An operator of light assembly lines needs a small six-axis robot arm for soldering, dispensing, screwdriving and handling small parts. The arms are bolted to benches, close together and behind guards. The air carries solder fume, and flux and adhesive drip on the arm.

The operator runs the arms and repairs them itself. Its fitters must change motors, drive parts and cables on site with hand tools, and put an arm back on its bench without teaching it again. From the base to the forearm no cable may run outside, where fixtures would catch it. The arm must not drop when the power fails, and must know its position when the power returns. If the control fails at full speed under full load, the base, shoulder and elbow axes must be stopped before the arm damages itself.

The drives stand in the operator's own cabinet. The maker is a small automation builder with a machine shop. It has no furnace for heat treating light alloys.

| Target | Limit |
|---|---|
| Yearly volume | 300 |
| Payload at the tool flange | 3 kg |
| Reach, base axis to wrist centre | 600 mm |
| Repeatability | ±0.05 mm |
| Base rotation | at least ±150° |
| Full speed of base / shoulder / tool rotation | at least 300 / 240 / 480 °/s |
| Motors, all together | 1200 W, 200 V |
| Mass | at most 30 kg |
| Width of arm and foot | at most 200 mm |
| Bench | four M10 threads on a 150 mm square |
| Lines to the forearm, for the tool | two 4 mm air lines, one 8-core signal line |

# The design

**What the stretched arm weighs on its joints**

I number the axes J1 (base) to J6 (tool). J2 stands 100 mm ahead of J1, and upper arm and forearm are 250 mm each, which makes the 600 mm. With J2 over J1 the links would be 300 mm each, and J2 would hold the payload at 680 mm instead of 580.

At full stretch the payload asks 3 × 9.81 × 0.58 = 17 N m of J2. The links bring the total to about 48 N m, by estimated masses. J3 sees about 18 N m. With the wrist bent sideways, J4 holds 3 × 9.81 × 0.08 = 2.4 N m of payload, and with the wrist level J5 holds as much. J1 lifts no weight and only accelerates.

**Reducers without backlash**

A planetary gearbox with 3 arc minutes of play would let the flange move 0.5 mm at J2's 580 mm, ten times the repeatability allowed. All six joints therefore have strain wave reducers: 100:1 at J2, 50:1 at J6 and 80:1 elsewhere.

**Keeping the arm within 200 mm**

A 400 W motor with brake and encoder is 116 mm long. Set in line with J2, outside an input face 60 mm from the middle plane, it would reach 176 mm to one side. So the motors of J1 to J5 lie beside their joints and drive by toothed belt. J6's motor fits in line inside the wrist.

Links side by side lose too: beside a shoulder that holds this motor crosswise, only 84 mm is left for the upper arm, whose own motor is 95 mm long. So upper arm, elbow and wrist each swing in the fork of the link before. One cheek carries belt and reducer, the other a hollow pin through which the cables pass on the axis. Over its covers the arm is 180 mm wide.

**Sharing out 1200 W**

The motors are 400, 400, 200, 100, 50 and 50 W. J2 at its rated 67 N m and 240°/s (4.19 rad/s) needs 281 W. Its motor gives 1.27 × 100 = 127 N m before losses, but only up to 180°/s. J3 is rated 24 N m and its motor gives 0.64 × 80 = 51.

J4 is the tight one. Its sealed hollow reducer drags an estimated 0.25 N m at the input, and a 100 W motor has 0.32. Pulleys of 30 and 36 teeth raise that to 0.38, which leaves about 8.5 N m at the joint after losses.

The belts are HTD 5M on J1 to J3 and 3M on J4 and J5. At J2's 157 N m peak the spans differ by 1.57/0.0239 = 66 N, so 60 N of tension a span keeps the slack side at 27 N.

**The shoulder joint**

A flat housed reducer of size 25 bears only about 47 N m, which gravity alone takes. A housed long-cup unit is 107 mm across and would leave a 1.5 mm wall in the 110 mm hub. I use the bare long-cup set, 85 mm across, and carry the upper arm on two ball bearings, 75 × 95 × 10 and 50 × 65 × 7, with their middles 84 mm apart. Their load reverses and the warm casting outgrows them, so their seats are bored 0.045 and 0.04 mm under size.

Eight M6 screws on a 46 mm circle join the arm to a steel flange on the reducer. To hold 157 N m by friction each must clamp with 157/(8 × 0.023 × 0.15) = 5.7 kN. That is 128 MPa under a bare head, too much for a casting that can't be heat treated, and 72 MPa under a 12 mm washer. Two 5 mm dowels back them up.

**Cables through five joints**

J1 and J4 have hollow reducers with 29 and 19 mm bores. Acetal tubes keep the leads off the fast input shafts. The harness crosses J1 to J5 on their axes and is held on both sides of each, with free length to twist in. J1 twists it hardest: 170° in 330 mm, or 515° a metre. The leads are fine-stranded and count as a wear part. Torsion cable is commonly rated for 180 to 360° a metre, so the supplier must rate these leads for 515°, or J1's free length must grow.

Each motor has a multi-turn encoder, kept alive by a lithium cell in the rear plate. J2 to J6 have spring-applied brakes.

**Stopping a runaway**

J1 ends at ±171°, where a steel dog meets the end of a track. The dog hangs on a slide between two polyurethane buffers that each take an estimated 65 J; the arm brings 58. J2 meets a 15 mm buffer forward and an 8 mm pad backward. J3 has milled lugs and an 8 mm pin, at 51/0.054 = 0.94 kN from its peak torque. They have no buffer, so an impact at full speed loads them more.

**Making 300 a year**

Six hollow bodies and the shoulder's rear lid are sand cast in A356, mostly with 5 or 6 mm walls. This volume doesn't justify dies, and milling such hollows from solid would waste most of the block. Sand asks for draft, rounded core edges and stock on machined faces. The removable cheeks are milled from 6061 plate.

Shafts, flanges and hollow pins are turned from C45 steel, with mating diameters in one chucking where they must run true. Motor plates and flat lids are laser cut from steel. Six side covers and two lids are moulded in ABS, because they are thin, shaped shells. Motors, reducers, bearings, seals, belts and connectors are bought.

**Assembly and repair**

The order runs upward: J1 drive into the base, shoulder, J2 reducer, upper arm, then the cheek that closes the fork. Elbow, forearm and wrist follow, then the harness, lead by lead, and last the covers.

Each belt-driven motor sits on a slotted plate that also tensions its belt. J2, J3 and J5 are reached by taking off the covers on both sides, with four screws each: belt and motor screws lie under one, the motor's plugs under the other. J4's and J6's motors lie behind lids with four screws each. Motor and encoder leads unplug at both ends. J1's belt is tensioned from below, so the arm must leave its bench; two 8 mm reamed holes in the foot bring it back onto pins, which the operator must still be asked to add to the bench.

**Check against the brief**

- Volume, 300 a year: the processes suit it; eight moulds for 300 sets are not costed.
- Payload, 3 kg: with its centre at the flange, J2 and J3 hold it at about three quarters of their ratings, by estimated masses. J5's 5.4 N m lets that centre lie 5.4/(3 × 9.81) = 0.18 m from J5, so less than 100 mm ahead of the flange once the wrist's own weight is counted. At J1's 137 N m and J3's 51 N m peaks the output screws would press 118 and 111 MPa into untreated castings under bare heads. Washers 9 mm across, in 9.5 mm seats, bring that down to 56 and 52. To be tested.
- Reach: met, 600 mm.
- Repeatability: to be tested; belts and reducers wind up under load.
- Base rotation: met, ±170°. Beyond 115° the controller must limit J2, or the lowered elbow meets the base.
- Speeds: the ratios give 335, 270 and 540°/s at about 4,500 rpm, above the motors' rated speed. To be tested under load.
- Motors: met, 1200 W at 200 V.
- Mass: about 25 kg, an estimate within the limit.
- Width: met, 180 mm.
- Bench and tool lines: met, with four holes on a 150 mm square, two 4 mm air lines and one 8-core lead.
- No outside cables: met, as the harness runs inside castings and covers.
- Power failure: J2 to J6 have brakes, and the encoders keep their count while the cell is good. J2's brake must hold 48/100 = 0.48 N m at its motor, and a broken belt would bypass it. J2 and J3 need a pin or prop that locks the links, set before anyone slackens a belt or works under the arm. This lock is still missing: it must hold J2's 48 N m and J3's 18 N m, and its place in the links has to be worked out. Holding, and the sag before the brakes close, are to be tested.
- Runaway: not met yet, and to be tested. Backward, J2's pad takes only 10 of 24 J before covers meet, and the arm's own spring must take the rest. If J1's motor drives on, it adds 137 × 0.016/0.054 = 41 J over the slide's 16 mm: 99 J for a buffer of 65. J1's buffers, with their slide, dog and track end, and J2's buffer and pad must grow to take load and motor, and J3's stops need buffers. J2's and J3's stops must also move inward, at the cost of travel, until a failed control can't drive the elbow into the base or a rolled forearm into the fork. The model that follows has neither these changes to the stops nor the lock yet, and both hold up its release. J4 to J6 have no hard stops, so a control fault at J4 or J5 can overtwist the harness; both need stops, which aren't in the model yet.
- Repair on site: possible with hand tools, but J1's motor and belt need the arm lifted off, and the J5 and J6 power leads pass the J4 tube only with their plugs off. Return to the taught position is to be tested. A changed motor or belt also loses the joint's zero. To keep 0.05 mm at the flange, J2's marks, 55 mm from its axis, would have to line up within 0.05 × 55/580 = 0.005 mm, so each joint needs a zeroing pin or gauge, still to be designed.
- Fume and drips: every joint has a lip seal and the side covers have foam gaskets; tightness is to be tested. Whether ABS withstands the flux and adhesive must be worked out from their solvents; if not, the covers and moulded lids need another plastic.

One more limit falls on the controller: the forearm is 142 mm wide over its covers and the upper arm's fork 104, so a rolled forearm has less elbow travel.

design.py (build123d, millimetres) builds the pieces and their assembly, and ends with product, the parts list, where each made piece names the folder of its shop programs. Its other words: bodies: what moves as one, the first standing still; joins: how the copies of a body hold; joints: a tree, each at 0 in the pose drawn; stops: copies that meet at the end of a range; couples: gears, screws, belts and cables; cables: drawn only; order: each copy with the way it comes from, and how far; show: about six seconds of the product at work; stands: false if it is held, hung or bolted down; mounted: what a wall, door or bench holds; yearly: how many are made in a year; spec: the ratings, loads, sizes and flows of such a product; drives: what moves each axis; tools: tool points with their payload; tolerances: datums, sizes and fits that matter, by piece. Part 1 of 5:

FILE: design.py
"""Six-axis robot arm: 3 kg payload, 600 mm reach, belt-driven strain wave joints."""

import math
from collections import defaultdict, namedtuple
from contextlib import contextmanager
from functools import cache

from build123d import *


# ---- Axes. The base is drawn in the product's frame. Every other link has its origin on a joint,
# ---- X to the rear, Y up and Z toward the drive side.
J2_AHEAD, J2_HEIGHT = 100, 336
UPPER_ARM, FOREARM, FLANGE_REACH = 250, 250, 80
DRAFT = math.tan(math.radians(1))
WALL, CORE_EDGE = 6, 3  # of the castings, and the radius in their inside corners
RUN_GAP = 0.5  # between a hub and its fork
LEAD_IN = 0.5
PLAY = 0.02  # of a pilot in its bore
SNUG, TIGHT, PRESS = 0.01, 0.02, 0.08  # interference of a bearing, of a dowel and of acetal
CAST_SKIN = 1  # that a spot face takes off
J1_STOP, J2_STOPS, J3_STOPS = 171, (-65.5, 162), (-225.5, 46.5)  # where an overrun meets its stop

# ---- Base
FOOT_L, FOOT_W, FOOT_H, FOOT_R = 175, 170, 16, 8
FOOT_PITCH, FOOT_HOLE, FOOT_SPOT = 150, 11, 18.5  # for M10 socket screws on ISO 7092 washers
FOOT_DOWELS, FOOT_DOWEL, FOOT_DOWEL_DEPTH = [(-55, 75), (55, -75)], 8, 10  # for two ISO 8734 pins in the bench, which put the robot back in its place
COLUMN_R, COLUMN_H, BASE_EDGE = 82, 180, 2
BOX_REAR, BOX_HALF, BOX_EAVES, BOX_H, BOX_TOP_HALF, BOX_BLEND = 134, 66, 129, 163, 48, 5
FLAT_Y, FLAT_FROM, FLAT_HOLE_Z, FLAT_HOLE_PITCH = 74, 143, 163, 25
NECK_D, NECK_TOP, SHOULDER_UNDER = 126, 194.5, 196
MARK_W, MARK_DEPTH = 1, 0.4  # zero marks
DECK_UNDER, DECK_HAUNCH, DECK_FLAT_R = 155, 128, 60
J1_SEAT, J1_CENTRES = 165, 85
SHELF_FROM, SHELF_WINDOW = 28, 60  # carries the J1 motor
FLOOR_RECESS, FLOOR_T, FLOOR_LAP, FLOOR_BOSS_H = 5, 2, 3, 18
FLOOR_SCREWS = [(x, s * y) for x, y in ((-61, 35), (10, 70), (121, 54)) for s in (1, -1)]
HATCH_HALF, HATCH_FROM, HATCH_TO, HATCH_LAP, HATCH_T = 51, 20, 102, 10, 4  # behind the connector plate
BELT_HATCH_HALF, BELT_HATCH_FROM, BELT_HATCH_TO = 32, 121, 145  # to guide the J1 belt on and to pluck it, behind the same plate
SOCKET_Y, POWER_Z, SIGNAL_Z, SOCKET_D, SOCKET_FLANGE, SOCKET_PITCH = 35, 82, 42, 24, 34, 26
AIR_INLETS, BATTERY_AT, BATTERY_D = [(-42, 40), (-42, 56)], (-40, 80), 18
EARTH_STUDS, EARTH_AT = [(35, 37), (35, 25)], (0, 92)  # under the shelf, for the earth wire and the connector plate's strap; on that plate
BOARD_L, BOARD_W, BOARD_T, BOARD_X, BOARD_INSET, STANDOFF_H = 84, 60, 1.6, 4, 4.5, 8
ENCODER_HEADERS = [(x, y) for x in (-26, -4, 18) for y in (-12, 12)]  # on the board
CABINET_HEADER, CELL_HEADER, HEADER_H = (0, 24), (27, -23), 6
STRIP_AT, STRIP_H, STRIP_EAR = (0, -46), 8, 8  # where the power leads, the user lead and their tails unplug
NECK_WEB, NECK_LIFT, NECK_SHOULDER, NECK_WELL, J1_SEAL = 4, 0.2, 11, 7.5, (80, 90, 5)
# The J1 stop: a dog under the yoke runs in a track in the neck ring. It hangs on a slide between two buffers, which gives way when the track ends.
DOG_R, DOG_D, DOG_L, DOG_NECK = 54, 8, 7, 12
TRACK_FROM, TRACK_TO, TRACK_DEPTH, TRACK_CORNER = 49.5, 61, 7, 2.2
SLIDE_FROM, SLIDE_L, SLIDE_W, SLIDE_H, SLIDE_WEB, SLIDE_WALL, SLIDE_SEAT = 38, 48, 27.5, 28, 9, 3, 2.5
SLIDE_LIP, SLIDE_PLAY, SLIDE_STROKE, SLIDE_CORNER = 6, 0.3, 16, 4.2  # the floor under it, and the room that it has
J1_BUFFER_D, J1_BUFFER_L, BUFFER_PRELOAD = 20, 40, 0.5  # over the stroke it takes 65 J at 8 kN; the stretched arm brings 58 J
J1_PILOT, PILOT_DEPTH = 44, 2.5

# ---- Shoulder
HUB_R, HUB_HALF = 55, 55
YOKE_HALF, YOKE_RIM = HUB_HALF + RUN_GAP, 70
YOKE_FRONT, YOKE_REAR, YOKE_FOOT, YOKE_EDGE = 35, 166, SHOULDER_UNDER - J2_HEIGHT, 5
YOKE_BROW, YOKE_BROW_Y = 39, (-80, -62, -44)
CHEEK_BLEND = 4
YOKE_LEAN, YOKE_SPAN, YOKE_LOW_R, YOKE_SCREW = -30.5, 115.5, 53, 48.5  # the cheek and its cover
YOKE_WAIST_R = 80
ROOF_AT, ROOF_SLOPE, ROOF_END = (62, -30.5), 13, 146
ROOF_HATCH, ROOF_LAP, ROOF_LID_T, ROOF_SEAT = 66, 8, 1.5, 1.8  # a driver's way to the J1 screws
CHEEK_RIB, CHEEK_RIB_W = [(68, -40, 0), (140, -40, 0), (140, -13, 3), (109, -9.5, 10), (86, -17, 10), (77, -27, 11), (68, -29.5, 0)], 12  # over the J2 motor's window
# The J2 stops. The stretched arm brings 24 J. Their places are those on the upper arm where it meets them.
J2_BUFFER_D, J2_BUFFER_H, J2_BUFFER_STUD, J2_BUFFER_AT = 20, 15, 10, (48, 42)
J2_BUFFER_SEAT, J2_BUFFER_BOSS = 25, 15  # across its milled seat
STOP_PAD_L, STOP_PAD_W, STOP_PAD_T, STOP_PAD_Y = 36, 14, 8, 127  # backward: it takes 10 J in 2, at 10 kN, before the covers meet; the arm's own spring takes the rest
STOP_PAD_PITCH, STOP_PAD_SEAT, STOP_LAND, HORN_TIP, HORN_ROOT = 20, 2.5, 1, 4, 8.2  # its screws, the milled land that meets it, and the horn under it
YOKE_FLOOR, YOKE_FAR_WALL = 9, 10
LID_DEPTH, LID_TOP, LID_BEVEL, LID_SCREW_Y, LID_SCREW_Z, LID_SEAT = 14, -21, 15, (-130, -31), 48.5, 4
J2_CENTRES = 120
SUPPORT_SCREWS = [(100, -39), (148, -26), (148, 26), (81, 5)]  # along and across the cheek
SUPPORT_DOWELS = [(130, -36), (126, 36)]
YOKE_CABLE_WAY, YOKE_CABLE_R, YOKE_MOTOR_R = (59, -53.5), 13.5, 27

# ---- Upper arm
ARM_NECK, ARM_NECK_TOP, ARM_FLARE_TOP, ARM_BLEND = 45, 68, 93, 20
NECK_EDGE, NECK_EDGE_FROM, NECK_EDGE_TO = 3, 20, 90  # the front edges are rounded, and run out at hub and cheeks
ARM_HALF, ARM_WAIST_R, ARM_KNEE, ARM_KNEE_R, ELBOW_R = 48.5, 240, 132, 20, 47
CHEEK_FOOT, CHEEK_FOOT_R, ARM_RIM = 66, 44, 72
FORK_HALF, FORK_FLOOR, FORK_BLEND = 52, 149, 6
FORK_EDGE = 1  # the cheeks' inner edges are cast round
SCOOP_LEAN, FRONT_SCOOP = 42, (119, 75, 5)  # the height of its tip, its radius and its wall
REAR_SCOOP = (110.5, 150, 4)
STOP_LUG = (51, 48, 57)  # how far it stands out behind, from, to
STOP_PIN_R, STOP_PIN_D, STOP_PIN_L, STOP_BOSS = 54, 8, 26, 16  # under J3, in the idle cheek
ARM_SCREWS = [(s * x, y) for x, y in ((43.5, 107), (42.5, UPPER_ARM)) for s in (1, -1)]
J3_CENTRES = 140
J2_SEAL, J3_SEAL, J4_SEAL, J5_SEAL, J6_SEAL = (85, 100, 6), (70, 78, 5), (64, 74, 4), (55, 63, 5), (12, 32, 7)
J2_WALL, J3_WALL, J5_WALL, J4_WALL = 9, 6, 3.5, 7  # under the output screws; J3's washers are sunk into it, which leaves 5
J2_BEARING, J2_BEARING_LIP, J2_SHIM = (75, 95, 10), 90, 55  # with the idle bearing it carries the upper arm
J2_SNUG, J2_IDLE_SNUG = 0.045, 0.04  # N7 seats for these two bearings: their load reverses, and the warm casting outgrows them
CARRIER_T, CARRIER_SHOULDER, J2_FLANGE_T, J2_DOWEL_DEPTH = 12, 80, 13, 6.5
CAP_R, CAP_FLAT, CAP_FLANGE, CAP_PCD = 42.5, 36.5, 5, 77.5
TRAY_RIM = 10.5  # round the harness chambers

# ---- Elbow
ELBOW_FRONT, ELBOW_REAR, ELBOW_TOP, ELBOW_FOOT, ELBOW_HALF = -52, 46, 50, -76, 44
ELBOW_FOOT_R, ELBOW_EDGE, SIDE_RING_R, SIDE_RING_TOP = 16, 3, 48, 50.5
LUG_ANGLES, LUG_R, LUG_W = (137, 215), 59, 11
LUG_STOCK, LUG_FACE = 1.5, 6  # the idle side's lugs are milled where they meet the stop pin
FACE_HOLES = [(y, z) for y in (-46.5, -60) for z in (24.5, -24.5)]
FOOT_HOLES = [(-36.5, 21), (-36.5, -21)]
J4_RING_R, J4_RING_REAR, J4_RING_FRONT, J4_RING_PCD, J4_RING_SCREWS = 50, -60, -76, 92, 16
INDEX_W, INDEX_L, INDEX_H, INDEX_WELL = 16, 14, 10, 5
J4_SEAT, J4_SPIGOT, J4_SPIGOT_L, J4_RING_WELL, J4_CENTRES = -66, 69, 4, 8.5, 40.4
LEDGE_T, LEDGE_GAP, LEDGE_FROM, LEDGE_TO = 9, 20.5, -60, -42  # carry the J4 motor
BLIND_TAP, BLIND_WALL = 6, 11  # the holes in front and underside end inside bosses
ELBOW_DOME, ELBOW_DOME_EDGE, LID_WALL = (-64, -38, 46, 24, 20), 6, 2  # over the J4 motor's end and the harness's coil
ELBOW_TIE_X, ELBOW_RUN_Y, ELBOW_TIE_WELL, ELBOW_WALL = 31, -26, 7.5, 5
ELBOW_LID_DEPTH, ELBOW_LID_SCREWS = 33.5, [(y, s * z) for y, z in ((42, 36), (-66, 31)) for s in (1, -1)]

# ---- Forearm
WRIST_R, FORE_HALF_H, FORE_KNEE, FORE_TAIL = 33.5, 41.5, 44, 124
FORE_HALF, FORE_RIM, FORE_REAR, FORK_BOTTOM, HORN_END = 40, 61, 166.5, 88, 63
COLLAR_R, COLLAR_END, FORE_EDGE = 40, 173.5, 2
FORE_SCREWS = [(x, s * y) for x, y in ((18, 32), (122, 37)) for s in (1, -1)]
J5_CENTRES, FORE_FAR_WALL = 117, 8
FORE_SUPPORT_SCREWS = [(x, s * 27) for x in (79, 134) for s in (1, -1)]
FORE_SUPPORT_DOWELS = [(100, 28), (100, -28)]
FORK_CAP = (50, 6)  # closes a driver's way to the J4 screws
PORT_R, PORT_Y, PORT_HALF, PORT_HOLE, PORT_HOLE_D = 23, 37.5, 17, (-6, 56), 4
PORT_FOOT, PORT_FOOT_T, PORT_WALL, PORT_PITCH, PORT_ROW, PORT_ROOM, PORT_ROOM_HALF = 32, 3, 4, 17, 49, 53.5, 14

# ---- Wrist
WRIST_HALF, WRIST_FRONT, WRIST_REAR, WRIST_BROW, WRIST_TOP, WRIST_CROWN = FORE_HALF - RUN_GAP, -42, 35, 24, 34, -22
WRIST_SWING = 51  # the radius that the wrist sweeps, with room to spare
WRIST_EDGE, PAD_HALF, PAD_FRONT, NOSE_BLEND, NOSE_PILOT = 3, 22, -34, 2, 1.5
WRIST_FLOOR, WRIST_ROOM_HALF, WRIST_ROOM_FAR, WRIST_ROOM_R = -37, 23, -28, 8.5
WRIST_HOLLOW, WRIST_HOLLOW_FROM = 27.5, -20  # cored out above and below the motor
WRIST_DOME = (-22, -30.5, 22, 22, 9)  # over the J6 motor's end
WRIST_LID_DEPTH, WRIST_LID_SCREWS = 11, [(y, z) for y in (28.5, -28.5) for z in (24, -24)]

# ---- Covers
COVER_FACE, FORE_COVER_FACE, COVER_BAND, COVER_BEVEL, FORE_BAND, FORE_BEVEL = 90, 71, 5, 9, 4, 3
COVER_WALL, FORE_COVER_WALL = 2.5, 2
MOULDED_ROOT = 0.5  # the radius in the inside corners of covers and lids, as a part of their wall
COVER_STEP, COVER_WELL, COVER_SEAT = 1.2, 6.2, 2.8
GASKET_T, GASKET_GAP, GASKET_W, GASKET_INSET = 1.5, 1, 3.2, 0.3  # foam, squeezed by a third
COVER_FOOT, COVER_BOSS, FOOT_PLAY = 5.4, 12, 0.2  # each screw draws a foot down onto the metal
YOKE_SWEEP = [(-2, -45), (16, -42), (29, -35), (45, -27), (67, -20), (89, -17.5), (116, -19.5)]  # the step across each cover
ARM_SWEEP = [(-38, 128), (-31, 147), (-21, 166), (-5, 189), (12, 206), (35, 225)]
FORE_SWEEP = [(31, 39), (88, 23.5), (147, 34)]
FORE_CREASE, FORE_CREASE_FALL = 150, 8  # behind it the forearm's covers fall away at this angle

# ---- Drives
Servo = namedtuple("Servo", "frame corners spigot pcd screw holes shaft flange stator brake cap flat")
SERVO_400 = Servo(60, 78, 50, 70, 5, 4, 14, 7, 66, 0, 50, 6)  # 60 mm servo flange
SERVO_400B = SERVO_400._replace(brake=27)
SERVO_200B = SERVO_400B._replace(stator=45)
SERVO_50B = Servo(40, 54, 30, 46, 4, 2, 8, 5, 34.5, 24, 36, 12)  # 40 mm servo flange
SERVO_100B = SERVO_50B._replace(stator=46.5)
KEYS, KEY_FROM, KEY_L = {14: (5, 3, 2.3), 8: (3, 1.8, 1.4)}, 6, 16  # DIN 6885 A, by shaft, as the motors are sold: width, depth in the shaft and in the hub
SERVO_SPIGOT, SERVO_REACH, SHAFT_FLAT, ENCODER_L, ENCODER_BASE = 2.5, 25, 0.5, 16, 2  # the 60 mm motors are ordered with the short shaft
PLUG_L, PLUG_H, PLUG_OUTLET, PLUG_RIM, PLUG_GAP = 14, 12, 12, 1.2, 1
Plug = namedtuple("Plug", "width rows ways pitch keyed")  # keyed: which corner is cut off, so that no plug enters another's socket
PLUGS = {"Motor": Plug(12, 2, 3, 3, 1), "Power": Plug(40, 3, 12, 3, 1), "Encoder": Plug(6, 3, 2, 1.5, -1), "User": Plug(6, 4, 2, 1.5, 1)}  # 200 V lies on the 3 mm pitch of Micro-Fit contacts
PLUG_AT = {"Motor": -3.5, "Encoder": 6.5}  # side by side on a motor
STRIPS = {"Header strip": [["Motor"] * 6 + ["User"], ["Power", "User"]], "User coupler": [["User", "User"]]}  # their rows of sockets
Hollow = namedtuple("Hollow", "od flange pcd screw body depth out length bore shaft out_d out_pcd out_screw in_d in_pcd")
HOLLOW_25 = Hollow(115, 9, 102, 4, 90, 27.5, 21, 55.5, 29, 35, 76, 57, 4, 42, 35.5)
HOLLOW_17 = Hollow(84, 7, 74, 3, 64, 28.5, 20, 56.5, 19, 24, 54, 40, 3, 32, 25.5)
HOLLOW_SCREWS, INPUT_SCREWS = 12, 6
Flat = namedtuple("Flat", "od length spline pcd screws out_d out_pcd out_screws out_screw bore cam cam_w shaft o_ring")
FLAT_20 = Flat(70, 30, 11, 63, 12, 45, 34, 8, 4, 18, 49, 9, 10, 55)
FLAT_14 = Flat(55, 25, 6, 48, 6, 31, 25, 10, 3, 11, 34, 5, 8, 38)
# J2 has a component set with the long cup, to the sizes of the CSF-25-2A; its wave generator is ordered solid, and bored for the input shaft.
Cup = namedtuple("Cup", "od spline spigot spigot_l length boss boss_t bore boss_pcd boss_screws pcd screws cam cam_w shaft o_ring")
CUP_25 = Cup(85, 10, 67, 3, 24, 40, 3, 20, 30, 8, 75, 12, 61, 9, 10, 66)  # on twelve M4 with washers its spline slips at 310 N m
Output = namedtuple("Output", "out_d out_pcd out_screws out_screw bore")
J2_FLANGE = Output(58, 46, 8, 6, 16)  # eight M6 with washers hold 240 N m by friction, and two dowels 300 N m more
O_RING_ROOM = 0.8  # for a cord of 1
CAM_SET, OUTPUT_PROUD, UNIT_SEAL = 2.5, 2.5, 5.5  # wave generator below the input face; output above the housing; width of its seal
NOSE_WELL = 7  # the six holes in the nose are counterbored so deep for the heads of their screws
Belt = namedtuple("Belt", "pitch width teeth land back groove depth tip flank face rim")  # groove, tip: radii of the pulley's HTD form; flank: its angle
HTD_5M, HTD_3M = Belt(5, 9, 30, 0.57, 1.1, 1.6, 2.2, 0.48, 6, 11, 51), Belt(3, 6, 36, 0.38, 0.8, 0.95, 1.3, 0.3, 15, 7, 37)
HTD_3M_30 = HTD_3M._replace(teeth=30, rim=32)  # on the J4 motor
PULLEY_RIM, PULLEY_HUB, PULLEY_PILOT, END_GAP, TOOTH_PLAY = 1, 6, 3, 0.2, 0.1
# An input shaft's outer bearing sits in a boss that reaches into the pulley. Belts are set to 60 N a span (5M) and 25 N (3M).
Input = namedtuple("Input", "face wall boss belt_z motor_z boss_d journal seat bearing width flange lip collar screw washer well shim belt")
BIG_INPUT = Input(60, 70, 72.5, 78.5, 59, 35, 15, 12, 28, 7, 30.5, 1.5, 19, 4, 15, 2, 21, HTD_5M)  # J2 and J3: heights above the middle plane, then sizes
SMALL_INPUT = Input(51, 58, 60, 63.5, 43, 24, 10, 8, 19, 5, 21, 1, 12, 3, 10, 1.5, 13, HTD_3M)  # J5
J2_WELL, J2_WELL_D, J3_WELL, J3_WELL_D = 3, 10, 4, 6  # keep the reducers' screw heads below the belts
Idle = namedtuple("Idle", "journal bearing lip flange pcd bore")
BIG_IDLE, SMALL_IDLE = Idle(50, 65, 61, 70, 62, 42), Idle(30, 42, 39, 49, 41.5, 24)
IDLE_W, STUB_NECK, STUB_FLANGE, STUB_FLOAT, SLEEVE_T, SLEEVE_LIP = 7, 6.5, 3, 0.5, 1.5, 1
BARB, BARB_PLAY, BARB_LAND, BARB_L = 0.3, 0.1, 0.3, 2  # holds an acetal liner behind its bore
BIG_PLATE_T, BIG_SLOTS, TONGUE, JACK_END, JACK_H = 6, [(-16, 36.5), (-16, -36.5), (-38.5, 11), (-38.5, -11)], -46, -52.5, 3.4
SMALL_PLATE_T, SMALL_SLOTS, TRAVEL = 5, [(10.5, 25.5), (10.5, -25.5)], 2
TUBE_WALL, TUBE_GAP, TUBE_LIP, TUBE_FLANGE = 1.2, 0.8, 3, 2
J4_TUBE_SUNK, J4_TUBE_GRIP = 1, 3.5
J4_MOTOR_SETBACK, J4_TUBE_END, J1_TUBE_END = 11, -11, 114  # from the belt's middle to the motor's face; where the guard tubes end
GUARD_T, GUARD_REACH, GUARD_SIDE, GUARD_HOOK, GUARD_GAP = 2, 82, 19, 5, 1.5  # the J4 belt guard, and its gap round the tube
Lead = namedtuple("Lead", "d finish")
POWER_LEAD, ENCODER_LEAD, USER_LEAD, AIR_TUBE = Lead(4, "black rubber"), Lead(3.5, "grey plastic"), Lead(4, "grey plastic"), Lead(4, "blue plastic")
BUNDLE = [USER_LEAD, AIR_TUBE, AIR_TUBE] + [POWER_LEAD, ENCODER_LEAD] * 5  # those of J6 down to J2; the last leave it first
PACKS = {13: (15.9, 3), 11: (14.8, 2), 9: (13.8, 1), 7: (11.8, 1), 2: (7.5, 0)}  # so many leads pack into this diameter, with so many in its middle
LEAD_BEND, TIE_GRIP, TIE_W, TIE_T = 12, 0.4, 3.6, 1  # a tie or the grommet squeezes its bundle by so much
SADDLE_W, SADDLE_H, SADDLE_FOOT, SADDLE_REACH, SADDLE_BRIDGE = 10, 6, 3, 13, (8, 1.5)  # its screw stands so far beside the bundle
POST_W, POST_T, POST_ENDS, POST_HOLES, POST_TURN, POST_TIE = 12, 40, (-6, 53), (37, 48), -10, -15  # holds the harness under J1
GROMMET_L, TIE_X = 12, 19  # hold the harness in the forearm and in the wrist
J4_COIL_R, J4_COIL_Y, J4_COIL_X, J4_COIL_TURNS = 20.5, 15, (56, 10), 3.5  # in the elbow
J5_COIL_R, J5_COIL_Z, J5_COIL_TURNS = 20, (-53.5, -60), 1.5  # round the J5 stub
PITCH = {2.5: 0.45, 3: 0.5, 4: 0.7, 5: 0.8, 6: 1, 8: 0.75}  # ISO metric; M8 is the fine thread of panel fittings
CLEAR = {2.5: 2.9, 3: 3.4, 4: 4.5, 5: 5.5, 6: 6.6}  # ISO 273 medium
SPOT = {3: 7, 4: 9.5, 6: 12.5}  # under screw heads and their washers
DOWEL, DOWEL_SLOT = 5, 6  # a fork support has a hole for one dowel, and for the other a slot of this length that points at it
J2_DOWEL_HOLE, J2_DOWEL_ZONE = 5.03, 0.02  # in the upper arm, which its pilot centres; the zone in which these holes lie, there and in the flange

# ---- Heights that follow from the drives
J1_OUTPUT = J1_SEAT + HOLLOW_25.out
J1_BELT_Z = J1_OUTPUT + 1 - HOLLOW_25.length - PULLEY_RIM - HTD_5M.face / 2
J1_MOTOR_Z = J1_BELT_Z - (BIG_INPUT.belt_z - BIG_INPUT.motor_z)
SHELF_Z = J1_MOTOR_Z + BIG_PLATE_T
J2_SPLINE = BIG_INPUT.face - O_RING_ROOM
J2_CARRIER = J2_SPLINE - CUP_25.spline
J2_BEARING_Z, J2_BOSS = J2_CARRIER - CARRIER_T - J2_BEARING[2], J2_CARRIER - CUP_25.length
J2_OUTPUT, J3_OUTPUT, J5_OUTPUT = J2_BOSS - J2_FLANGE_T, BIG_INPUT.face - FLAT_20.length, SMALL_INPUT.face - FLAT_14.length
J4_OUTPUT = FOREARM + J4_SEAT - HOLLOW_17.out  # in the forearm
J4_INPUT_END = J4_SEAT + HOLLOW_17.length - HOLLOW_17.out - 1
J4_BELT_X = J4_INPUT_END + PULLEY_RIM + HTD_3M.face / 2
J4_MOTOR_X = J4_BELT_X + J4_MOTOR_SETBACK
J4_TUBE_SEAT = J4_OUTPUT - J4_WALL + J4_TUBE_SUNK
J6_INPUT = FLAT_14.length - FLANGE_REACH
J3_MOTOR_Y = UPPER_ARM - J3_CENTRES
TIE_HEIGHT = {count: SADDLE_H + (across - TIE_GRIP) / 2 for count, (across, _) in PACKS.items()}  # of a bundle's middle
UP = (Align.CENTER, Align.CENTER, Align.MIN)


# ======== Outlines: lists of circles (x, y, r), anticlockwise, joined by tangents. A negative r is hollow.
def polar(r, angle, centre=(0, 0)):
    return centre[0] + r * math.cos(math.radians(angle)), centre[1] + r * math.sin(math.radians(angle))


def ring(pcd, count, start=0, centre=(0, 0)):
    return [polar(pcd / 2, start + 360 * k / count, centre) for k in range(count)]


def moved(items, angle=0, to=(0, 0)):
    """Points or circles, turned about the origin and then shifted."""
    c, s = math.cos(math.radians(angle)), math.sin(math.radians(angle))
    return [(to[0] + p[0] * c - p[1] * s, to[1] + p[0] * s + p[1] * c, *p[2:]) for p in items]


def both_sides(half):
    """An outline that is symmetric about X, from its lower half."""
    return half + [(x, -y, r) for x, y, r in half[::-1] if abs(y) > 1e-9]


def corners(points):
    """The outline of a polygon whose corners (x, y, r) are rounded."""
    circles = []
    for before, (x, y, r), after in zip(points[-1:] + points, points, points[1:] + points[:1]):
        a, b = (Vector(p[0] - x, p[1] - y).normalized() for p in (before, after))
        centre = Vector(x, y) + (a + b) * (r / abs(a.cross(b).Z))
        circles.append((centre.X, centre.Y, math.copysign(r, b.cross(a).Z)))
    return circles


def oblong(x0, y0, x1, y1, r):
    return [(x0 + r, y0 + r, r), (x1 - r, y0 + r, r), (x1 - r, y1 - r, r), (x0 + r, y1 - r, r)]


def waist(a, b, r):
    """The hollow arc of radius r that touches the circles a and b."""
    span, ra, rb = math.dist(a[:2], b[:2]), a[2] + r, b[2] + r
    angle = math.atan2(b[1] - a[1], b[0] - a[0]) - math.acos((span**2 + ra**2 - rb**2) / (2 * span * ra))
    return (*polar(ra, math.degrees(angle), a), -r)


def outline(circles, grow=0):
    """The face inside an outline that is grown by so much all round."""
    if len(circles) == 1:
        return Face(Wire.make_circle(circles[0][2] + grow, Plane((*circles[0][:2], 0))))
    normals, edges = [], []
    for a, b in zip(circles, circles[1:] + circles[:1]):
        lean = (a[2] - b[2]) / math.dist(a[:2], b[:2])
        normals.append(math.degrees(math.atan2(b[1] - a[1], b[0] - a[0]) - math.acos(round(lean) if abs(lean) > 1 - 1e-9 else lean)))
    for a, b, come, go in zip(circles, circles[1:] + circles[:1], normals[-1:] + normals, normals):
        r, sweep = a[2] + grow, (go - come) % 360 - 360 * (a[2] < 0)
        if abs(r) > 1e-6:
            edges.append(Edge.make_three_point_arc(*(polar(r, come + sweep * t, a) for t in (0, 0.5, 1))))
        if math.dist(polar(r, go, a), polar(b[2] + grow, go, b)) > 1e-5:
            edges.append(Edge.make_line(polar(r, go, a), polar(b[2] + grow, go, b)))
    return Face(Wire(edges))


def slab(circles, low, high, plane=Plane.XY, grow=0):
    """An outline extruded between two heights."""
    with BuildPart() as part:
        extrude(plane.offset(low) * outline(circles, grow), high - low, dir=plane.z_dir)
    return part.part


def tapered(circles, levels, plane=Plane.XY):
    """An outline lofted through levels (height, grow): draft and bevels."""
    with BuildPart() as part:
        loft([plane.offset(z) * outline(circles, grow) for z, grow in levels], ruled=True)
    return part.part


def eased(prism, axis):
    """A core's body with the edges of its two ends rounded."""
    with BuildPart() as part:
        add(prism)
        ends = part.faces().sort_by(axis)
        fillet(ends[0].edges() + ends[-1].edges(), CORE_EDGE)
    return part.part


def rod(d, low, high, at=(0, 0), plane=Plane.XY):
    return slab([(*at, d / 2)], low, high, plane)


def chamfered(profile):
    """A profile of points (radius, height), whose corners with a third number are broken by that much."""
    points = []
    for before, (r, z, *size), after in zip(profile[-1:] + profile, profile, profile[1:] + profile[:1]):
        ends = [Vector(r, z) + (Vector(p[:2]) - Vector(r, z)).normalized() * size[0] for p in (before, after)] if size else [Vector(r, z)]
        points += [(p.X, p.Y) for p in ends]
    return points


def turned(profile):
    """A profile revolved about Z."""
    with BuildPart() as part:
        revolve(Face(Wire.make_polygon([(r, 0, z) for r, z in chamfered(profile)])), Axis.Z)
    return part.part


def tube(inside, outside, low, high):
    return turned([(inside / 2, low), (outside / 2, low), (outside / 2, high), (inside / 2, high)])


def hexagon(across_flats):
    return [(*p, 0) for p in ring(across_flats / math.cos(math.radians(30)), 6)]


# ======== Machined features. Each is named, and stands on a side: a plane and the way that the tool comes from.
class Side(namedtuple("Side", "plane sign")):
    def down(self, depth):
        return Side(self.plane.offset(-self.sign * depth), self.sign)

    def seat(self, point=(0, 0), turn=0):
        """A place on this side, with Z pointing out of the work."""
        return self.plane.location * Pos(*point[:2]) * Rot(0, 0, turn) * Rot(0 if self.sign > 0 else 180, 0, 0)


def side(way, level):
    """Points on a side are (x, y), (y, z) or (x, z)."""
    plane, flip = {"X": (Plane.YZ, 1), "Y": (Plane.XZ, -1), "Z": (Plane.XY, 1)}[way[1]]
    return Side(plane.offset(flip * level), flip * (1 if way[0] == "+" else -1))


Drill = namedtuple("Drill", "name side points d depth")
Spot = namedtuple("Spot", "name side points d depth")  # flat-bottomed
Ream = namedtuple("Ream", "name side points d depth")
Tap = namedtuple("Tap", "name side points d depth through", defaults=[False])
Bore = namedtuple("Bore", "name side d depth fit at", defaults=[False, (0, 0)])  # fit: H7, with a lead-in
Pocket = namedtuple("Pocket", "name side circles depth island", defaults=[None])
Slot = namedtuple("Slot", "name side circles depth island", defaults=[None])  # its flanks fit a pin
Mark = namedtuple("Mark", "name side start end")


def tap_drill_depth(tap):
    return tap.depth + (0 if tap.through else 3 * PITCH[tap.d])


def cutters(feature):
    """What a feature takes out of the piece."""
    f = feature
    if isinstance(f, (Pocket, Slot)):
        whole, *island = (slab(circles, 0, -f.side.sign * f.depth, f.side.plane) for circles in (f.circles, f.island) if circles)
        return [whole - island if island else whole]
    if isinstance(f, Mark):
        return [slab([(*f.start, MARK_W / 2), (*f.end, MARK_W / 2)], f.side.sign, -f.side.sign * MARK_DEPTH, f.side.plane)]
    r = f.d / 2
    profile = [(r, 0), (r, -f.depth), (0, -f.depth)]
    if isinstance(f, Bore) and f.fit:
        profile[:1] = [(r + LEAD_IN, 0), (r, -LEAD_IN)]
    if isinstance(f, Tap) and not f.through:
        core = r - PITCH[f.d] / 2
        profile[2:] = [(core, -f.depth), (core, -tap_drill_depth(f)), (0, -tap_drill_depth(f))]
    tool = turned([(0, 0), *profile])
    return [f.side.seat(point) * tool for point in ([f.at] if isinstance(f, Bore) else f.points)]


def machine(features):
    """Cuts the features from the part that is being built."""
    for feature in features:
        add(cutters(feature), mode=Mode.SUBTRACT, clean=False)


def output_cuts(name, face, unit, wall, way_through):
    """Where a link bolts to a reducer's output: pilot, screw holes and the middle hole. face: the output's face."""
    return [
        Bore(f"{name} output pilot", face.down(0.5 - OUTPUT_PROUD), unit.out_d, OUTPUT_PROUD - 0.5, True),
        Bore(f"{name} middle hole", face, way_through, wall + CAST_SKIN + 0.5),
        Drill(f"{name} output screws", face, output_holes(unit), CLEAR[unit.out_screw], wall + 0.5),
    ]


def case_screw_cuts(name, face, unit, d, well, well_d):
    """The sunk screws that hold the J2 or J3 reducer."""
    return [Spot(f"wells for the {name} reducer screws", face, case_holes(unit), well_d, well),
            Drill(f"{name} reducer screws", face.down(well), case_holes(unit), CLEAR[d], BIG_INPUT.wall - BIG_INPUT.face - well + O_RING_ROOM + 0.5)]


def idle_cuts(name, face, idle, depth, snug=SNUG):
    """The seat of the ball bearing on a joint's idle side."""
    return [Bore(f"{name} idle bearing", face, idle.bearing - snug, IDLE_W, True), Bore(f"{name} bearing shoulder", face, idle.lip, depth)]


def stub_cuts(name, floor, idle, at=(0, 0), turn=45):
    """Where an idle stub passes through a cheek and is screwed to it."""
    return [Bore(f"{name} stub pilot", floor, idle.journal + 3, STUB_NECK, True, at), Tap(f"{name} stub screws", floor, stub_holes(idle, at, turn), 3, STUB_NECK, True)]


def dowel_cuts(floor, dowels, depth):
    """A fork support's hole and slot: the first dowel places it, and the second only keeps it from turning."""
    (x0, y0), (x1, y1) = dowels
    ends = ring(DOWEL_SLOT - DOWEL, 2, math.degrees(math.atan2(y1 - y0, x1 - x0)), (x1, y1))
    return [Ream("dowel hole", floor, [(x0, y0)], DOWEL, depth), Slot("dowel slot", floor, [(*end, (DOWEL + PLAY) / 2) for end in ends], depth)]


def output_holes(unit):
    return ring(unit.out_pcd, unit.out_screws, 180 / unit.out_screws)


def case_holes(unit):
    return ring(unit.pcd, unit.screws, 180 / unit.screws)


def j2_dowel_holes():
    return ring(J2_FLANGE.out_pcd, 2)


def cup_holes():
    return ring(CUP_25.boss_pcd, CUP_25.boss_screws)


def stub_holes(idle, at=(0, 0), turn=45):
    return ring(idle.pcd, 4, turn, at)


def servo_holes(servo):
    return ring(servo.pcd, servo.holes, 45)


def octagon(half_x, half_y, bevel, r):
    return corners(both_sides([(-half_x, bevel - half_y, r), (bevel - half_x, -half_y, r), (half_x - bevel, -half_y, r), (half_x, bevel - half_y, r)]))


def big_plate_outline():
    """Motor plates lie with +X pointing away from their joint."""
    return corners(both_sides([(TONGUE, -17, 3), (-34, -17, 3), (-25, -42, 4), (-8, -42, 4), (-6, -31, 3), (31, -31, 9)]))


def big_plate_pocket():
    return corners(both_sides([(JACK_END, -18.5, 4.5), (-38, -18.5, 3), (-28.5, -43.5, 5), (-4.5, -43.5, 5), (-2.5, -32.5, 3), (34, -32.5, 11)]))


def small_plate_outline():
    ear = SMALL_SLOTS[0][0]
    return corners(both_sides([(-21, -21, 3), (ear - 8, -21, 2), (ear - 7, -30.5, 3), (ear + 7, -30.5, 3), (21, -19, 3)]))


def belt_guard_outline():
    """A blade over the J4 pulley, on a hook that goes round the motor to both screws of its plate. The motor slides inside the hook."""
    ear, half = SMALL_SLOTS[0][0], SERVO_100B.frame / 2
    along, across, edge = half + TRAVEL + 0.5, half + 1, SMALL_SLOTS[0][1] + 5
    hook = both_sides([(ear + 7, -edge, 3), (along + GUARD_HOOK, -half, 3)])
    window = [(ear - 7, across, 1), (along, across, 3), (along, -across, 3), (-along, -across, 3), (-along, GUARD_SIDE, 1)]
    return corners([(-GUARD_REACH, -edge, 8), *hook, (ear - 7, edge, 3), *window, (-GUARD_REACH, GUARD_SIDE, 8)])


def big_motor_cuts(name, rim, angle, centre):
    """The pocket, window and threads for a 60 mm motor on its sliding plate."""
    floor = side("+Z", BIG_INPUT.motor_z)
    return [
        Pocket(f"{name} motor plate pocket", side("+Z", rim), moved(big_plate_pocket(), angle, centre), rim - BIG_INPUT.motor_z),
        Pocket(f"{name} motor window", floor, moved(octagon(32.5, 31, 6.5, 5.5), angle, centre), 14),
        Tap(f"{name} motor plate screws", floor, moved(BIG_SLOTS, angle, centre), 4, 7),
    ]


# ======== Base
def column_r(z):
    return COLUMN_R - DRAFT * z


def rear_box(levels, rear):
    """The box behind the column, through levels (height, half width)."""
    return slab([(half, z, 0) for z, half in levels] + [(-half, z, 0) for z, half in levels[::-1]], 0, rear, Plane.YZ)


@cache
def base_body():
    with BuildPart() as foot:
        add(tapered(oblong(-FOOT_L / 2, -FOOT_W / 2, FOOT_L / 2, FOOT_W / 2, FOOT_R), [(0, 0), (FOOT_H, -DRAFT * FOOT_H)]))
        fillet(foot.faces().sort_by(Axis.Z)[-1].edges(), BASE_EDGE)
    with BuildPart() as part:
        Cone(COLUMN_R, column_r(COLUMN_H), COLUMN_H, align=UP)
        add(rear_box([(0, BOX_HALF), (BOX_EAVES, BOX_HALF - DRAFT * BOX_EAVES), (BOX_H, BOX_TOP_HALF)], BOX_REAR + 10))
        fillet([e for e in part.edges() if 40 < e.center().X < COLUMN_R and 1 < e.center().Z < BOX_H + 1 and math.hypot(e.center().X, e.center().Y) < COLUMN_R + 1], BOX_BLEND)
        split(bisect_by=Plane.YZ.offset(BOX_REAR), keep=Keep.BOTTOM)
        add(foot.part)
    return part.part


@cache
def base_room():
    """The hollow of the base, open below."""
    half = BOX_HALF - WALL
    with BuildPart() as part:
        add(turned([(0, -5), (column_r(-5) - WALL, -5), (column_r(DECK_HAUNCH) - WALL, DECK_HAUNCH), (DECK_FLAT_R, DECK_UNDER), (0, DECK_UNDER)]))
        add(eased(rear_box([(-9, half), (DECK_HAUNCH - 1, half - DRAFT * DECK_HAUNCH), (DECK_UNDER, BOX_TOP_HALF - 4)], BOX_REAR - WALL - 1), Axis.X))
        add(slab(oblong(-HATCH_HALF, HATCH_FROM, HATCH_HALF, HATCH_TO, 6), BOX_REAR - 15, BOX_REAR + 10, Plane.YZ))
        add(slab(oblong(-BELT_HATCH_HALF, BELT_HATCH_FROM, BELT_HATCH_HALF, BELT_HATCH_TO, 6), BOX_REAR - 15, BOX_REAR + 10, Plane.YZ))
        add([rod(14, -6, FLOOR_BOSS_H, at) for at in FLOOR_SCREWS], mode=Mode.SUBTRACT)
        with BuildSketch(Plane.XY.offset(SHELF_Z)) as shelf:
            with Locations((SHELF_FROM, 0)):
                Rectangle(BOX_REAR, 2 * COLUMN_R, align=(Align.MIN, Align.CENTER))
            with Locations((J1_CENTRES, 0)):
                SlotCenterToCenter(2 * TRAVEL, SHELF_WINDOW, mode=Mode.SUBTRACT)
        extrude(shelf.sketch, WALL, mode=Mode.SUBTRACT)
        add(slab(oblong(SHELF_FROM, -10, J1_CENTRES + JACK_END, 10, 1), SHELF_Z - WALL - 1, SHELF_Z + 1), mode=Mode.SUBTRACT)  # the jack screw bears here
    return part.part


def floor_outline():
    r, half, rear = COLUMN_R - WALL + FLOOR_LAP, BOX_HALF - WALL + FLOOR_LAP - 1, BOX_REAR - WALL + FLOOR_LAP - 1
    blend = (math.sqrt((r + 8) ** 2 - (half + 8) ** 2), -half - 8, -8)
    return both_sides([(0, 0, r), blend, (rear - 8, 8 - half, 8)])


def foot_holes():
    return ring(FOOT_PITCH * math.sqrt(2), 4, 45)


def hatch_screws():
    half = [(HATCH_HALF + 5, z) for z in (HATCH_FROM + 6, (HATCH_FROM + HATCH_TO) / 2, HATCH_TO - 4)] + [(BELT_HATCH_HALF + 6, BELT_HATCH_TO + 4)]
    return [(s * y, z) for s in (1, -1) for y, z in half]


def post_holes():
    return [(x, -TIE_HEIGHT[13] - POST_W / 2) for x in POST_HOLES]


def base_cuts():
    top, unit = side("+Z", COLUMN_H), HOLLOW_25
    flat_holes = [(k * FLAT_HOLE_PITCH, FLAT_HOLE_Z) for k in (-1, 0, 1)]
    return [
        Bore("neck ring pilot", top, unit.od + 1, COLUMN_H - J1_SEAT, True),
        Bore("J1 reducer seat", side("+Z", J1_SEAT), unit.body, J1_SEAT - DECK_UNDER + 0.5, True),
        Tap("J1 reducer screws", side("+Z", J1_SEAT), ring(unit.pcd, HOLLOW_SCREWS, 15), unit.screw, J1_SEAT - DECK_UNDER + 0.5, True),
        Pocket("bottom plate recess", side("-Z", 0), floor_outline(), FLOOR_RECESS),
        Tap("bottom plate screws", side("-Z", FLOOR_RECESS), FLOOR_SCREWS, 4, 8),
        Drill("floor bolts", side("-Z", 0), foot_holes(), FOOT_HOLE, FOOT_H + 0.5),
        Spot("seats of the floor bolts", side("+Z", FOOT_H), foot_holes(), FOOT_SPOT, CAST_SKIN),
        Ream("locating holes", side("-Z", 0), FOOT_DOWELS, FOOT_DOWEL, FOOT_DOWEL_DEPTH),
        Tap("J1 motor plate screws", side("-Z", SHELF_Z), moved(BIG_SLOTS, 0, (J1_CENTRES, 0)), 4, WALL + 0.5, True),
        Tap("harness post screws", side("-Z", SHELF_Z), moved(post_holes(), POST_TURN), 4, WALL + 0.5, True),
        Tap("earth studs", side("-Z", SHELF_Z), EARTH_STUDS, 4, WALL + 0.5, True),
        Tap("connector plate screws", side("+X", BOX_REAR), hatch_screws(), 3, WALL + 1.5, True),
        *[Pocket("side flat", side(way + "Y", s * COLUMN_R), oblong(-45, FLAT_FROM, 45, COLUMN_H + 12, 9), COLUMN_R - FLAT_Y) for way, s in (("-", -1), ("+", 1))],
        *[Tap("holes in the side flat", side(way + "Y", s * FLAT_Y), flat_holes, 5, 8) for way, s in (("-", -1), ("+", 1))],
    ]


def make_base():
    with BuildPart() as part:
        add(base_body())
        fillet(part.faces().sort_by(Axis.Z)[-1].edges(), BASE_EDGE)
        add(base_room(), mode=Mode.SUBTRACT)
        machine(base_cuts())
    return part.part


# ======== Shoulder
J2_MOTOR = polar(J2_CENTRES, YOKE_LEAN)
YOKE_PARTING = YOKE_HALF - YOKE_EDGE


def yoke_cheek():
    hub, low = (0, 0, HUB_R), (*polar(YOKE_SPAN, YOKE_LEAN), YOKE_LOW_R)
    return [hub, waist(hub, low, YOKE_WAIST_R), low, waist(low, hub, YOKE_WAIST_R)]


def yoke_screws():
    return moved([(s, u) for s in (0, YOKE_SPAN) for u in (YOKE_SCREW, -YOKE_SCREW)], YOKE_LEAN)


def roof_y(x):
    return ROOF_AT[1] + (x - ROOF_AT[0]) * math.tan(math.radians(ROOF_SLOPE))


def roof():
    """The sloping top of the yoke, with its origin over J1."""
    return Side(Plane((J2_AHEAD, roof_y(J2_AHEAD), 0), x_dir=(*polar(1, ROOF_SLOPE), 0), z_dir=(*polar(1, ROOF_SLOPE + 90), 0)), 1)


def top_lid_outline():
    half = ROOF_HATCH / 2 + ROOF_LAP
    return oblong(2 - half, -half, half - 2, half, 6)

def roof_screws():
    return [(x, y) for x in (-26, 26) for y in (ROOF_HATCH / 2 + ROOF_LAP / 2, -ROOF_HATCH / 2 - ROOF_LAP / 2)]


def yoke_profile(foot=YOKE_FOOT - 2, rear=YOKE_REAR + 12, r=9):
    fall = (LID_TOP - roof_y(ROOF_END)) / (YOKE_REAR - ROOF_END)
    brow = [(YOKE_BROW, YOKE_BROW_Y[2], 14), (YOKE_BROW, YOKE_BROW_Y[1], 12), (YOKE_FRONT, YOKE_BROW_Y[0], 20)]
    return corners([(YOKE_FRONT, foot, r), (rear, foot, r - 1), (rear, LID_TOP + fall * (rear - YOKE_REAR), r - 1), (ROOF_END, roof_y(ROOF_END), 30), (52, roof_y(52), r), *brow])


def arm_side(x, way, angle):
    """A side that lies along the upper arm, x behind its middle, when J2 stands at that angle. Points on it are (y, z) of the arm."""
    return Side(Plane((*polar(x, angle), 0), x_dir=(*polar(1, angle + 90), 0), z_dir=(*polar(1, angle), 0)), way)


J2_BUFFER_SIDE = arm_side(-ARM_NECK - J2_BUFFER_H, 1, J2_STOPS[1])
STOP_PAD_X = ARM_HALF + STOP_LAND + STOP_PAD_T
STOP_PAD_SIDE = arm_side(STOP_PAD_X, -1, J2_STOPS[0])


def slide_room():
    """The J1 stop's slide and its two buffers lie in it, seen from the rear.."""
    half, floor = SLIDE_WEB / 2 + J1_BUFFER_L - BUFFER_PRELOAD, YOKE_FOOT + SLIDE_LIP
    return oblong(floor, -half, floor + SLIDE_H + SLIDE_PLAY, half, SLIDE_CORNER)


def input_boss(drive):
    return [(0, 0, drive.boss_d / 2)]


@cache
def yoke_body(rear=YOKE_REAR):
    """The box of the yoke with its drive-side cheek. The mould parts where the box's rounded edge begins."""
    levels = [(-YOKE_HALF, -DRAFT * (YOKE_HALF + YOKE_PARTING)), (YOKE_PARTING, 0), (YOKE_HALF, -DRAFT * YOKE_EDGE)]
    cheek_grow = DRAFT * (YOKE_RIM - YOKE_PARTING)
    cheek = tapered(yoke_cheek(), [(YOKE_PARTING, cheek_grow), (YOKE_RIM, 0)])
    blend = [(YOKE_HALF - 0.3 + CHEEK_BLEND * (1 - math.cos(a)), 0.1 + CHEEK_BLEND * (1 - math.sin(a))) for a in map(math.radians, (0, 30, 60, 90))]
    with BuildPart() as part:
        add(tapered(yoke_profile(), levels))
        ends = part.faces().sort_by(Axis.Z)
        fillet(ends[0].edges() + ends[-1].edges(), YOKE_EDGE - 1)
        add(cheek & (slab(yoke_profile(), YOKE_PARTING, YOKE_HALF, grow=-0.05) + slab([(0, 0, 300)], YOKE_HALF, YOKE_RIM)))
        add(slab(corners(CHEEK_RIB), YOKE_HALF - CHEEK_RIB_W, YOKE_HALF + 1) & slab(yoke_cheek(), 0, YOKE_RIM, grow=-0.5))
        add(tapered(yoke_cheek(), blend) & slab(yoke_profile(), YOKE_PARTING, YOKE_RIM, grow=-YOKE_EDGE))
        split(bisect_by=Plane.YZ.offset(rear), keep=Keep.BOTTOM)
    return part.part


def lid_screws():
    return [(y, z) for y in LID_SCREW_Y for z in (LID_SCREW_Z, -LID_SCREW_Z)]


def yoke_windows():
    return [(*YOKE_CABLE_WAY, YOKE_CABLE_R), (*J2_MOTOR, YOKE_MOTOR_R)]


@cache
def yoke_room():
    """The hollow of the yoke, open at the rear."""
    far, inside = YOKE_FAR_WALL - YOKE_HALF, yoke_profile(YOKE_FOOT + YOKE_FLOOR + CAST_SKIN - WALL, YOKE_REAR + 30, 12)
    with BuildPart() as part:
        add(eased(tapered(inside, [(far, -WALL - 0.5), (YOKE_HALF - WALL, 0.5 - WALL)]), Axis.Z))
        add([rod(13, YOKE_REAR - 14, YOKE_REAR + 40, at, Plane.YZ) for at in lid_screws()], mode=Mode.SUBTRACT)
        add(slab(oblong(J2_AHEAD + SLIDE_FROM - 5, YOKE_FOOT - 5, YOKE_REAR + 40, YOKE_FOOT + SLIDE_LIP + SLIDE_H + WALL, 5), -YOKE_HALF, YOKE_HALF), mode=Mode.SUBTRACT)
        add(rod(J2_BUFFER_SEAT + 8, -J2_BUFFER_BOSS, 8, J2_BUFFER_AT, J2_BUFFER_SIDE.plane), mode=Mode.SUBTRACT)
    return part.part


def j1_output_holes():
    return ring(HOLLOW_25.out_pcd, HOLLOW_SCREWS, 15)


def tube_sizes(unit):
    """The guard tube in a hollow reducer: the diameters of its outside, flange and seat."""
    return unit.bore - 2 * TUBE_GAP, unit.bore + 2 * TUBE_LIP, unit.bore - 1


def yoke_cuts():
    near, inner, far, foot = side("+Z", YOKE_RIM), side("-Z", YOKE_HALF), side("-Z", -YOKE_HALF), side("-Y", YOKE_FOOT)
    j1, rear, slot = (J2_AHEAD, 0), side("+X", YOKE_REAR), DOG_NECK / 2 + SLIDE_STROKE + SLIDE_PLAY
    return [
        Bore("J2 reducer pilot", inner, CUP_25.od, J2_SPLINE - YOKE_HALF, True),
        Bore("room for the O-ring", side("-Z", J2_SPLINE), CUP_25.o_ring + 2, O_RING_ROOM),
        Bore("J2 input bearings", side("-Z", BIG_INPUT.face), BIG_INPUT.bearing - SNUG, BIG_INPUT.boss - BIG_INPUT.face + 0.5, True),
        *case_screw_cuts("J2", near, CUP_25, 4, J2_WELL, J2_WELL_D),
        *big_motor_cuts("J2", YOKE_RIM, YOKE_LEAN, J2_MOTOR),
        Tap("cover screws", near, yoke_screws(), 3, 8),
        *[Bore("window", far, 2 * r + 1.5, YOKE_FAR_WALL + 0.5, False, (x, y)) for x, y, r in yoke_windows()],
        Pocket("driver's hatch", side("+Y", roof_y(J2_AHEAD + ROOF_HATCH / 2) + 1), oblong(J2_AHEAD - ROOF_HATCH / 2, -ROOF_HATCH / 2, J2_AHEAD + ROOF_HATCH / 2, ROOF_HATCH / 2, 20), 24),
        Tap("fork support screws", far, moved(SUPPORT_SCREWS, YOKE_LEAN), 5, YOKE_FAR_WALL + 2),
        Ream("fork support dowels", far, moved(SUPPORT_DOWELS, YOKE_LEAN), DOWEL - TIGHT, 7),
        Bore("J1 flange pilot", foot, J1_PILOT, PILOT_DEPTH, True, j1),
        Bore("harness way", foot, HOLLOW_25.bore + 1, YOKE_FLOOR + 2, False, j1),
        Drill("J1 output screws", foot, moved(j1_output_holes(), 0, j1), CLEAR[4], YOKE_FLOOR + 0.5),
        Spot("seats of the J1 output screws", side("+Y", YOKE_FOOT + YOKE_FLOOR + 2), moved(j1_output_holes(), 0, j1), SPOT[4], 2),
        Tap("rear lid screws", rear, lid_screws(), 4, 8),
        Pocket("room for the J1 stop", rear, slide_room(), YOKE_REAR - J2_AHEAD - SLIDE_FROM),
        Pocket("slot for the dog", rear, oblong(YOKE_FOOT - SLIDE_LIP, -slot, YOKE_FOOT + 2 * SLIDE_LIP, slot, SLIDE_CORNER), YOKE_REAR - J2_AHEAD - DOG_R + DOG_NECK / 2 + SLIDE_PLAY),
        Bore("seat of the J2 buffer", J2_BUFFER_SIDE.down(-10), J2_BUFFER_SEAT, 10, False, J2_BUFFER_AT),
        Tap("J2 buffer", J2_BUFFER_SIDE, [J2_BUFFER_AT], 6, J2_BUFFER_BOSS + 0.5, True),
        Pocket("seat of the top lid", roof(), [(x, y, r + 0.5) for x, y, r in top_lid_outline()], ROOF_SEAT),
        Tap("top lid screws", roof().down(ROOF_SEAT), roof_screws(), 3, WALL, True),
        Mark("J1 zero mark", side("-X", YOKE_FRONT + DRAFT * YOKE_PARTING), (YOKE_FOOT + 6, 0), (YOKE_FOOT + 14, 0)),
        Mark("J2 zero mark", side("-X", -HUB_R - 0.1), (0, YOKE_HALF - 0.2), (0, YOKE_HALF + 8)),
    ]


def make_shoulder_yoke():
    with BuildPart() as part:
        add(yoke_body())
        add(slab(input_boss(BIG_INPUT), YOKE_RIM, BIG_INPUT.boss))
        split(bisect_by=Plane.ZX.offset(YOKE_FOOT))
        add(yoke_room(), mode=Mode.SUBTRACT)
        machine(yoke_cuts())
    return part.part


YOKE_TRAY = HUB_HALF + STUB_NECK
YOKE_RUN = math.degrees(math.atan2(YOKE_CABLE_WAY[1], YOKE_CABLE_WAY[0]))  # of the harness, seen from J2
YOKE_SADDLE = moved([(50, SADDLE_REACH)], YOKE_RUN)[0]


def support_outline():
    """The cheek with a horn behind, on which the J2 stop pad sits.."""
    hub, lower_waist, low, upper_waist = yoke_cheek()
    (x, y, r), root_x = moved([low], -J2_STOPS[0])[0], STOP_PAD_X - HORN_ROOT
    root = (root_x, y + math.sqrt((r + HORN_ROOT) ** 2 - (x - root_x) ** 2), -HORN_ROOT)
    tip = (STOP_PAD_X + HORN_TIP, STOP_PAD_Y + STOP_PAD_L / 2, HORN_TIP)
    return [hub, lower_waist, low, *moved([tip, root], J2_STOPS[0]), low, upper_waist]


def stop_pad_holes(at=(0, 0)):
    return ring(STOP_PAD_PITCH, 2, 0, at)


STOP_PAD_AT = (STOP_PAD_Y, -(YOKE_HALF + YOKE_RIM) / 2)


def yoke_support_cuts():
    rim, floor = side("-Z", -YOKE_RIM), side("-Z", -YOKE_TRAY)
    through = YOKE_TRAY - YOKE_HALF + 0.5
    return [
        Pocket("harness chamber", rim, [(x, y, r - TRAY_RIM) for x, y, r in yoke_cheek()], YOKE_RIM - YOKE_TRAY),
        *[Bore("room for a screw head", rim, 11, YOKE_RIM - YOKE_TRAY, False, at) for at in moved(SUPPORT_SCREWS, YOKE_LEAN)],
        *stub_cuts("J2", floor, BIG_IDLE, turn=0),
        *[Bore("window", floor, 2 * r, through, False, (x, y)) for x, y, r in yoke_windows()],
        Drill("screws to the yoke", floor, moved(SUPPORT_SCREWS, YOKE_LEAN), CLEAR[5], through),
        *dowel_cuts(floor, moved(SUPPORT_DOWELS, YOKE_LEAN), through),
        Tap("tie saddle", floor, [YOKE_SADDLE], 4, through, True),
        Tap("cover screws", rim, yoke_screws(), 3, 8),
        Tap("stop pad screws", STOP_PAD_SIDE, stop_pad_holes(STOP_PAD_AT), 3, 6.5),
    ]


def make_shoulder_support():
    """The yoke's idle cheek, which comes off to let the upper arm in."""
    with BuildPart() as part:
        add(slab(support_outline(), -YOKE_RIM, -YOKE_HALF))
        machine(yoke_support_cuts())
    return part.part


def rear_lid_body():
    """The lid behind the yoke: bevelled above and below, with rounded sides."""
    low, high, back = YOKE_FOOT + 1, LID_TOP - 1, YOKE_REAR + LID_DEPTH
    profile = corners([(YOKE_REAR, low, 0), (YOKE_REAR + LID_SEAT, low + 1, 8), (back, low + LID_BEVEL, 12), (back, high - LID_BEVEL, 12), (YOKE_REAR + LID_SEAT, high - 1, 8), (YOKE_REAR, high, 0)])
    plan = corners(both_sides([(YOKE_REAR - 5, -YOKE_HALF - 0.1, 0), (back + 0.2, 0.4 - YOKE_HALF, 4)]))
    with BuildPart() as part:
        add(slab(profile, -YOKE_HALF - 1, YOKE_HALF + 1))
        add(slab(plan, 0, -YOKE_FOOT, Plane.XZ), mode=Mode.INTERSECT)
    return part.part


def rear_lid_cuts():
    top = side("+X", YOKE_REAR + LID_DEPTH)
    notches = [Pocket("screw notch", top, [(y, z, 4.5), (y, z * 1.3, 4.5)], LID_DEPTH - LID_SEAT) for y, z in lid_screws()]
    return [*notches, Drill("screws", side("+X", YOKE_REAR + LID_SEAT), lid_screws(), CLEAR[4], LID_SEAT + 0.5)]


def rear_lid_room():
    """Below it the lid is solid, and shuts the J1 stop in."""
    room = oblong(YOKE_FOOT + SLIDE_LIP + SLIDE_H + 8, 12 - YOKE_HALF, LID_TOP - 26, YOKE_HALF - 12, 12)
    return eased(tapered(room, [(YOKE_REAR - 8, 5), (YOKE_REAR + LID_DEPTH - 5, 0)], Plane.YZ), Axis.X)


def make_shoulder_rear_lid():
    with BuildPart() as part:
        add(rear_lid_body())
        add(rear_lid_room(), mode=Mode.SUBTRACT)
        machine(rear_lid_cuts())
    return part.part


# ======== Upper arm
def arm_cheek():
    knee, top = (ARM_HALF - ARM_KNEE_R, ARM_KNEE, ARM_KNEE_R), (0, UPPER_ARM, ELBOW_R)
    half = [(ARM_HALF - CHEEK_FOOT_R, CHEEK_FOOT + CHEEK_FOOT_R, CHEEK_FOOT_R), knee, waist(knee, top, ARM_WAIST_R)]
    return [*half, top, *[(-x, y, r) for x, y, r in half[::-1]]]


def arm_profile():
    """Hub and neck, up to where the cheeks' outline takes over."""
    blend = (ARM_NECK + ARM_BLEND, math.sqrt((HUB_R + ARM_BLEND) ** 2 - (ARM_NECK + ARM_BLEND) ** 2), -ARM_BLEND)
    flare = corners([(ARM_NECK, 0, 0), (ARM_NECK, ARM_NECK_TOP, 20), (ARM_HALF, ARM_FLARE_TOP, 20), (ARM_HALF, ARM_KNEE - 10, 0), (0, ARM_KNEE, 0)])[1:4]
    half = [blend, *flare]
    return [(0, 0, HUB_R), *half, *[(-x, y, r) for x, y, r in half[::-1]]]


def neck_edge():
    """The line that the rounding follows: along the neck's front, and away from it at both ends."""
    front = [(-ARM_HALF - 2 * NECK_EDGE, NECK_EDGE_TO + 2, 0), (-ARM_NECK, ARM_NECK_TOP + 2, 40), (-ARM_NECK, 34, ARM_BLEND), (-HUB_R - NECK_EDGE, NECK_EDGE_FROM - 2, 0)]
    return corners([*front, (0, NECK_EDGE_FROM - 2, 0), (0, NECK_EDGE_TO + 2, 0)])


def neck_rounding():
    """What the rounding takes off."""
    with BuildPart() as neck:
        add(slab(neck_edge(), -HUB_HALF, HUB_HALF))
        fillet([e for e in neck.edges() if abs(e.center().Z) > HUB_HALF - 1 and e.center().X < 1 - ARM_NECK], NECK_EDGE)
    return slab(oblong(-HUB_R, NECK_EDGE_FROM, NECK_EDGE - ARM_NECK + 0.5, NECK_EDGE_TO, 0), -HUB_HALF, HUB_HALF) - neck.part


def scoops(with_wall=False):
    """They let the forearm fold against the upper arm: down in front, and over the top with its user port behind."""
    found = []
    for s, (tip, r, wall) in ((-1, FRONT_SCOOP), (1, REAR_SCOOP)):
        grow, axis = wall * with_wall, Plane((s * ARM_HALF, tip, 0), x_dir=(*polar(1, 90 - s * (90 - SCOOP_LEAN)), 0), z_dir=(*polar(1, 90 + s * SCOOP_LEAN), 0))
        between = oblong(0, 5 - FORK_HALF - grow, UPPER_ARM, FORK_HALF - 5 + grow, 1)
        found.append(rod(2 * (r + grow), -25, 70, (r, 0), axis) & tapered(between, [(0, 0), (s * 60, 72 * DRAFT)], Plane.YZ))
    return found


def stop_land():
    """Behind the idle cheek, in (y, z)."""
    return oblong(STOP_PAD_Y - STOP_PAD_L / 2, 1 - ARM_RIM, STOP_PAD_Y + STOP_PAD_L / 2 - 3, -HUB_HALF, 1)
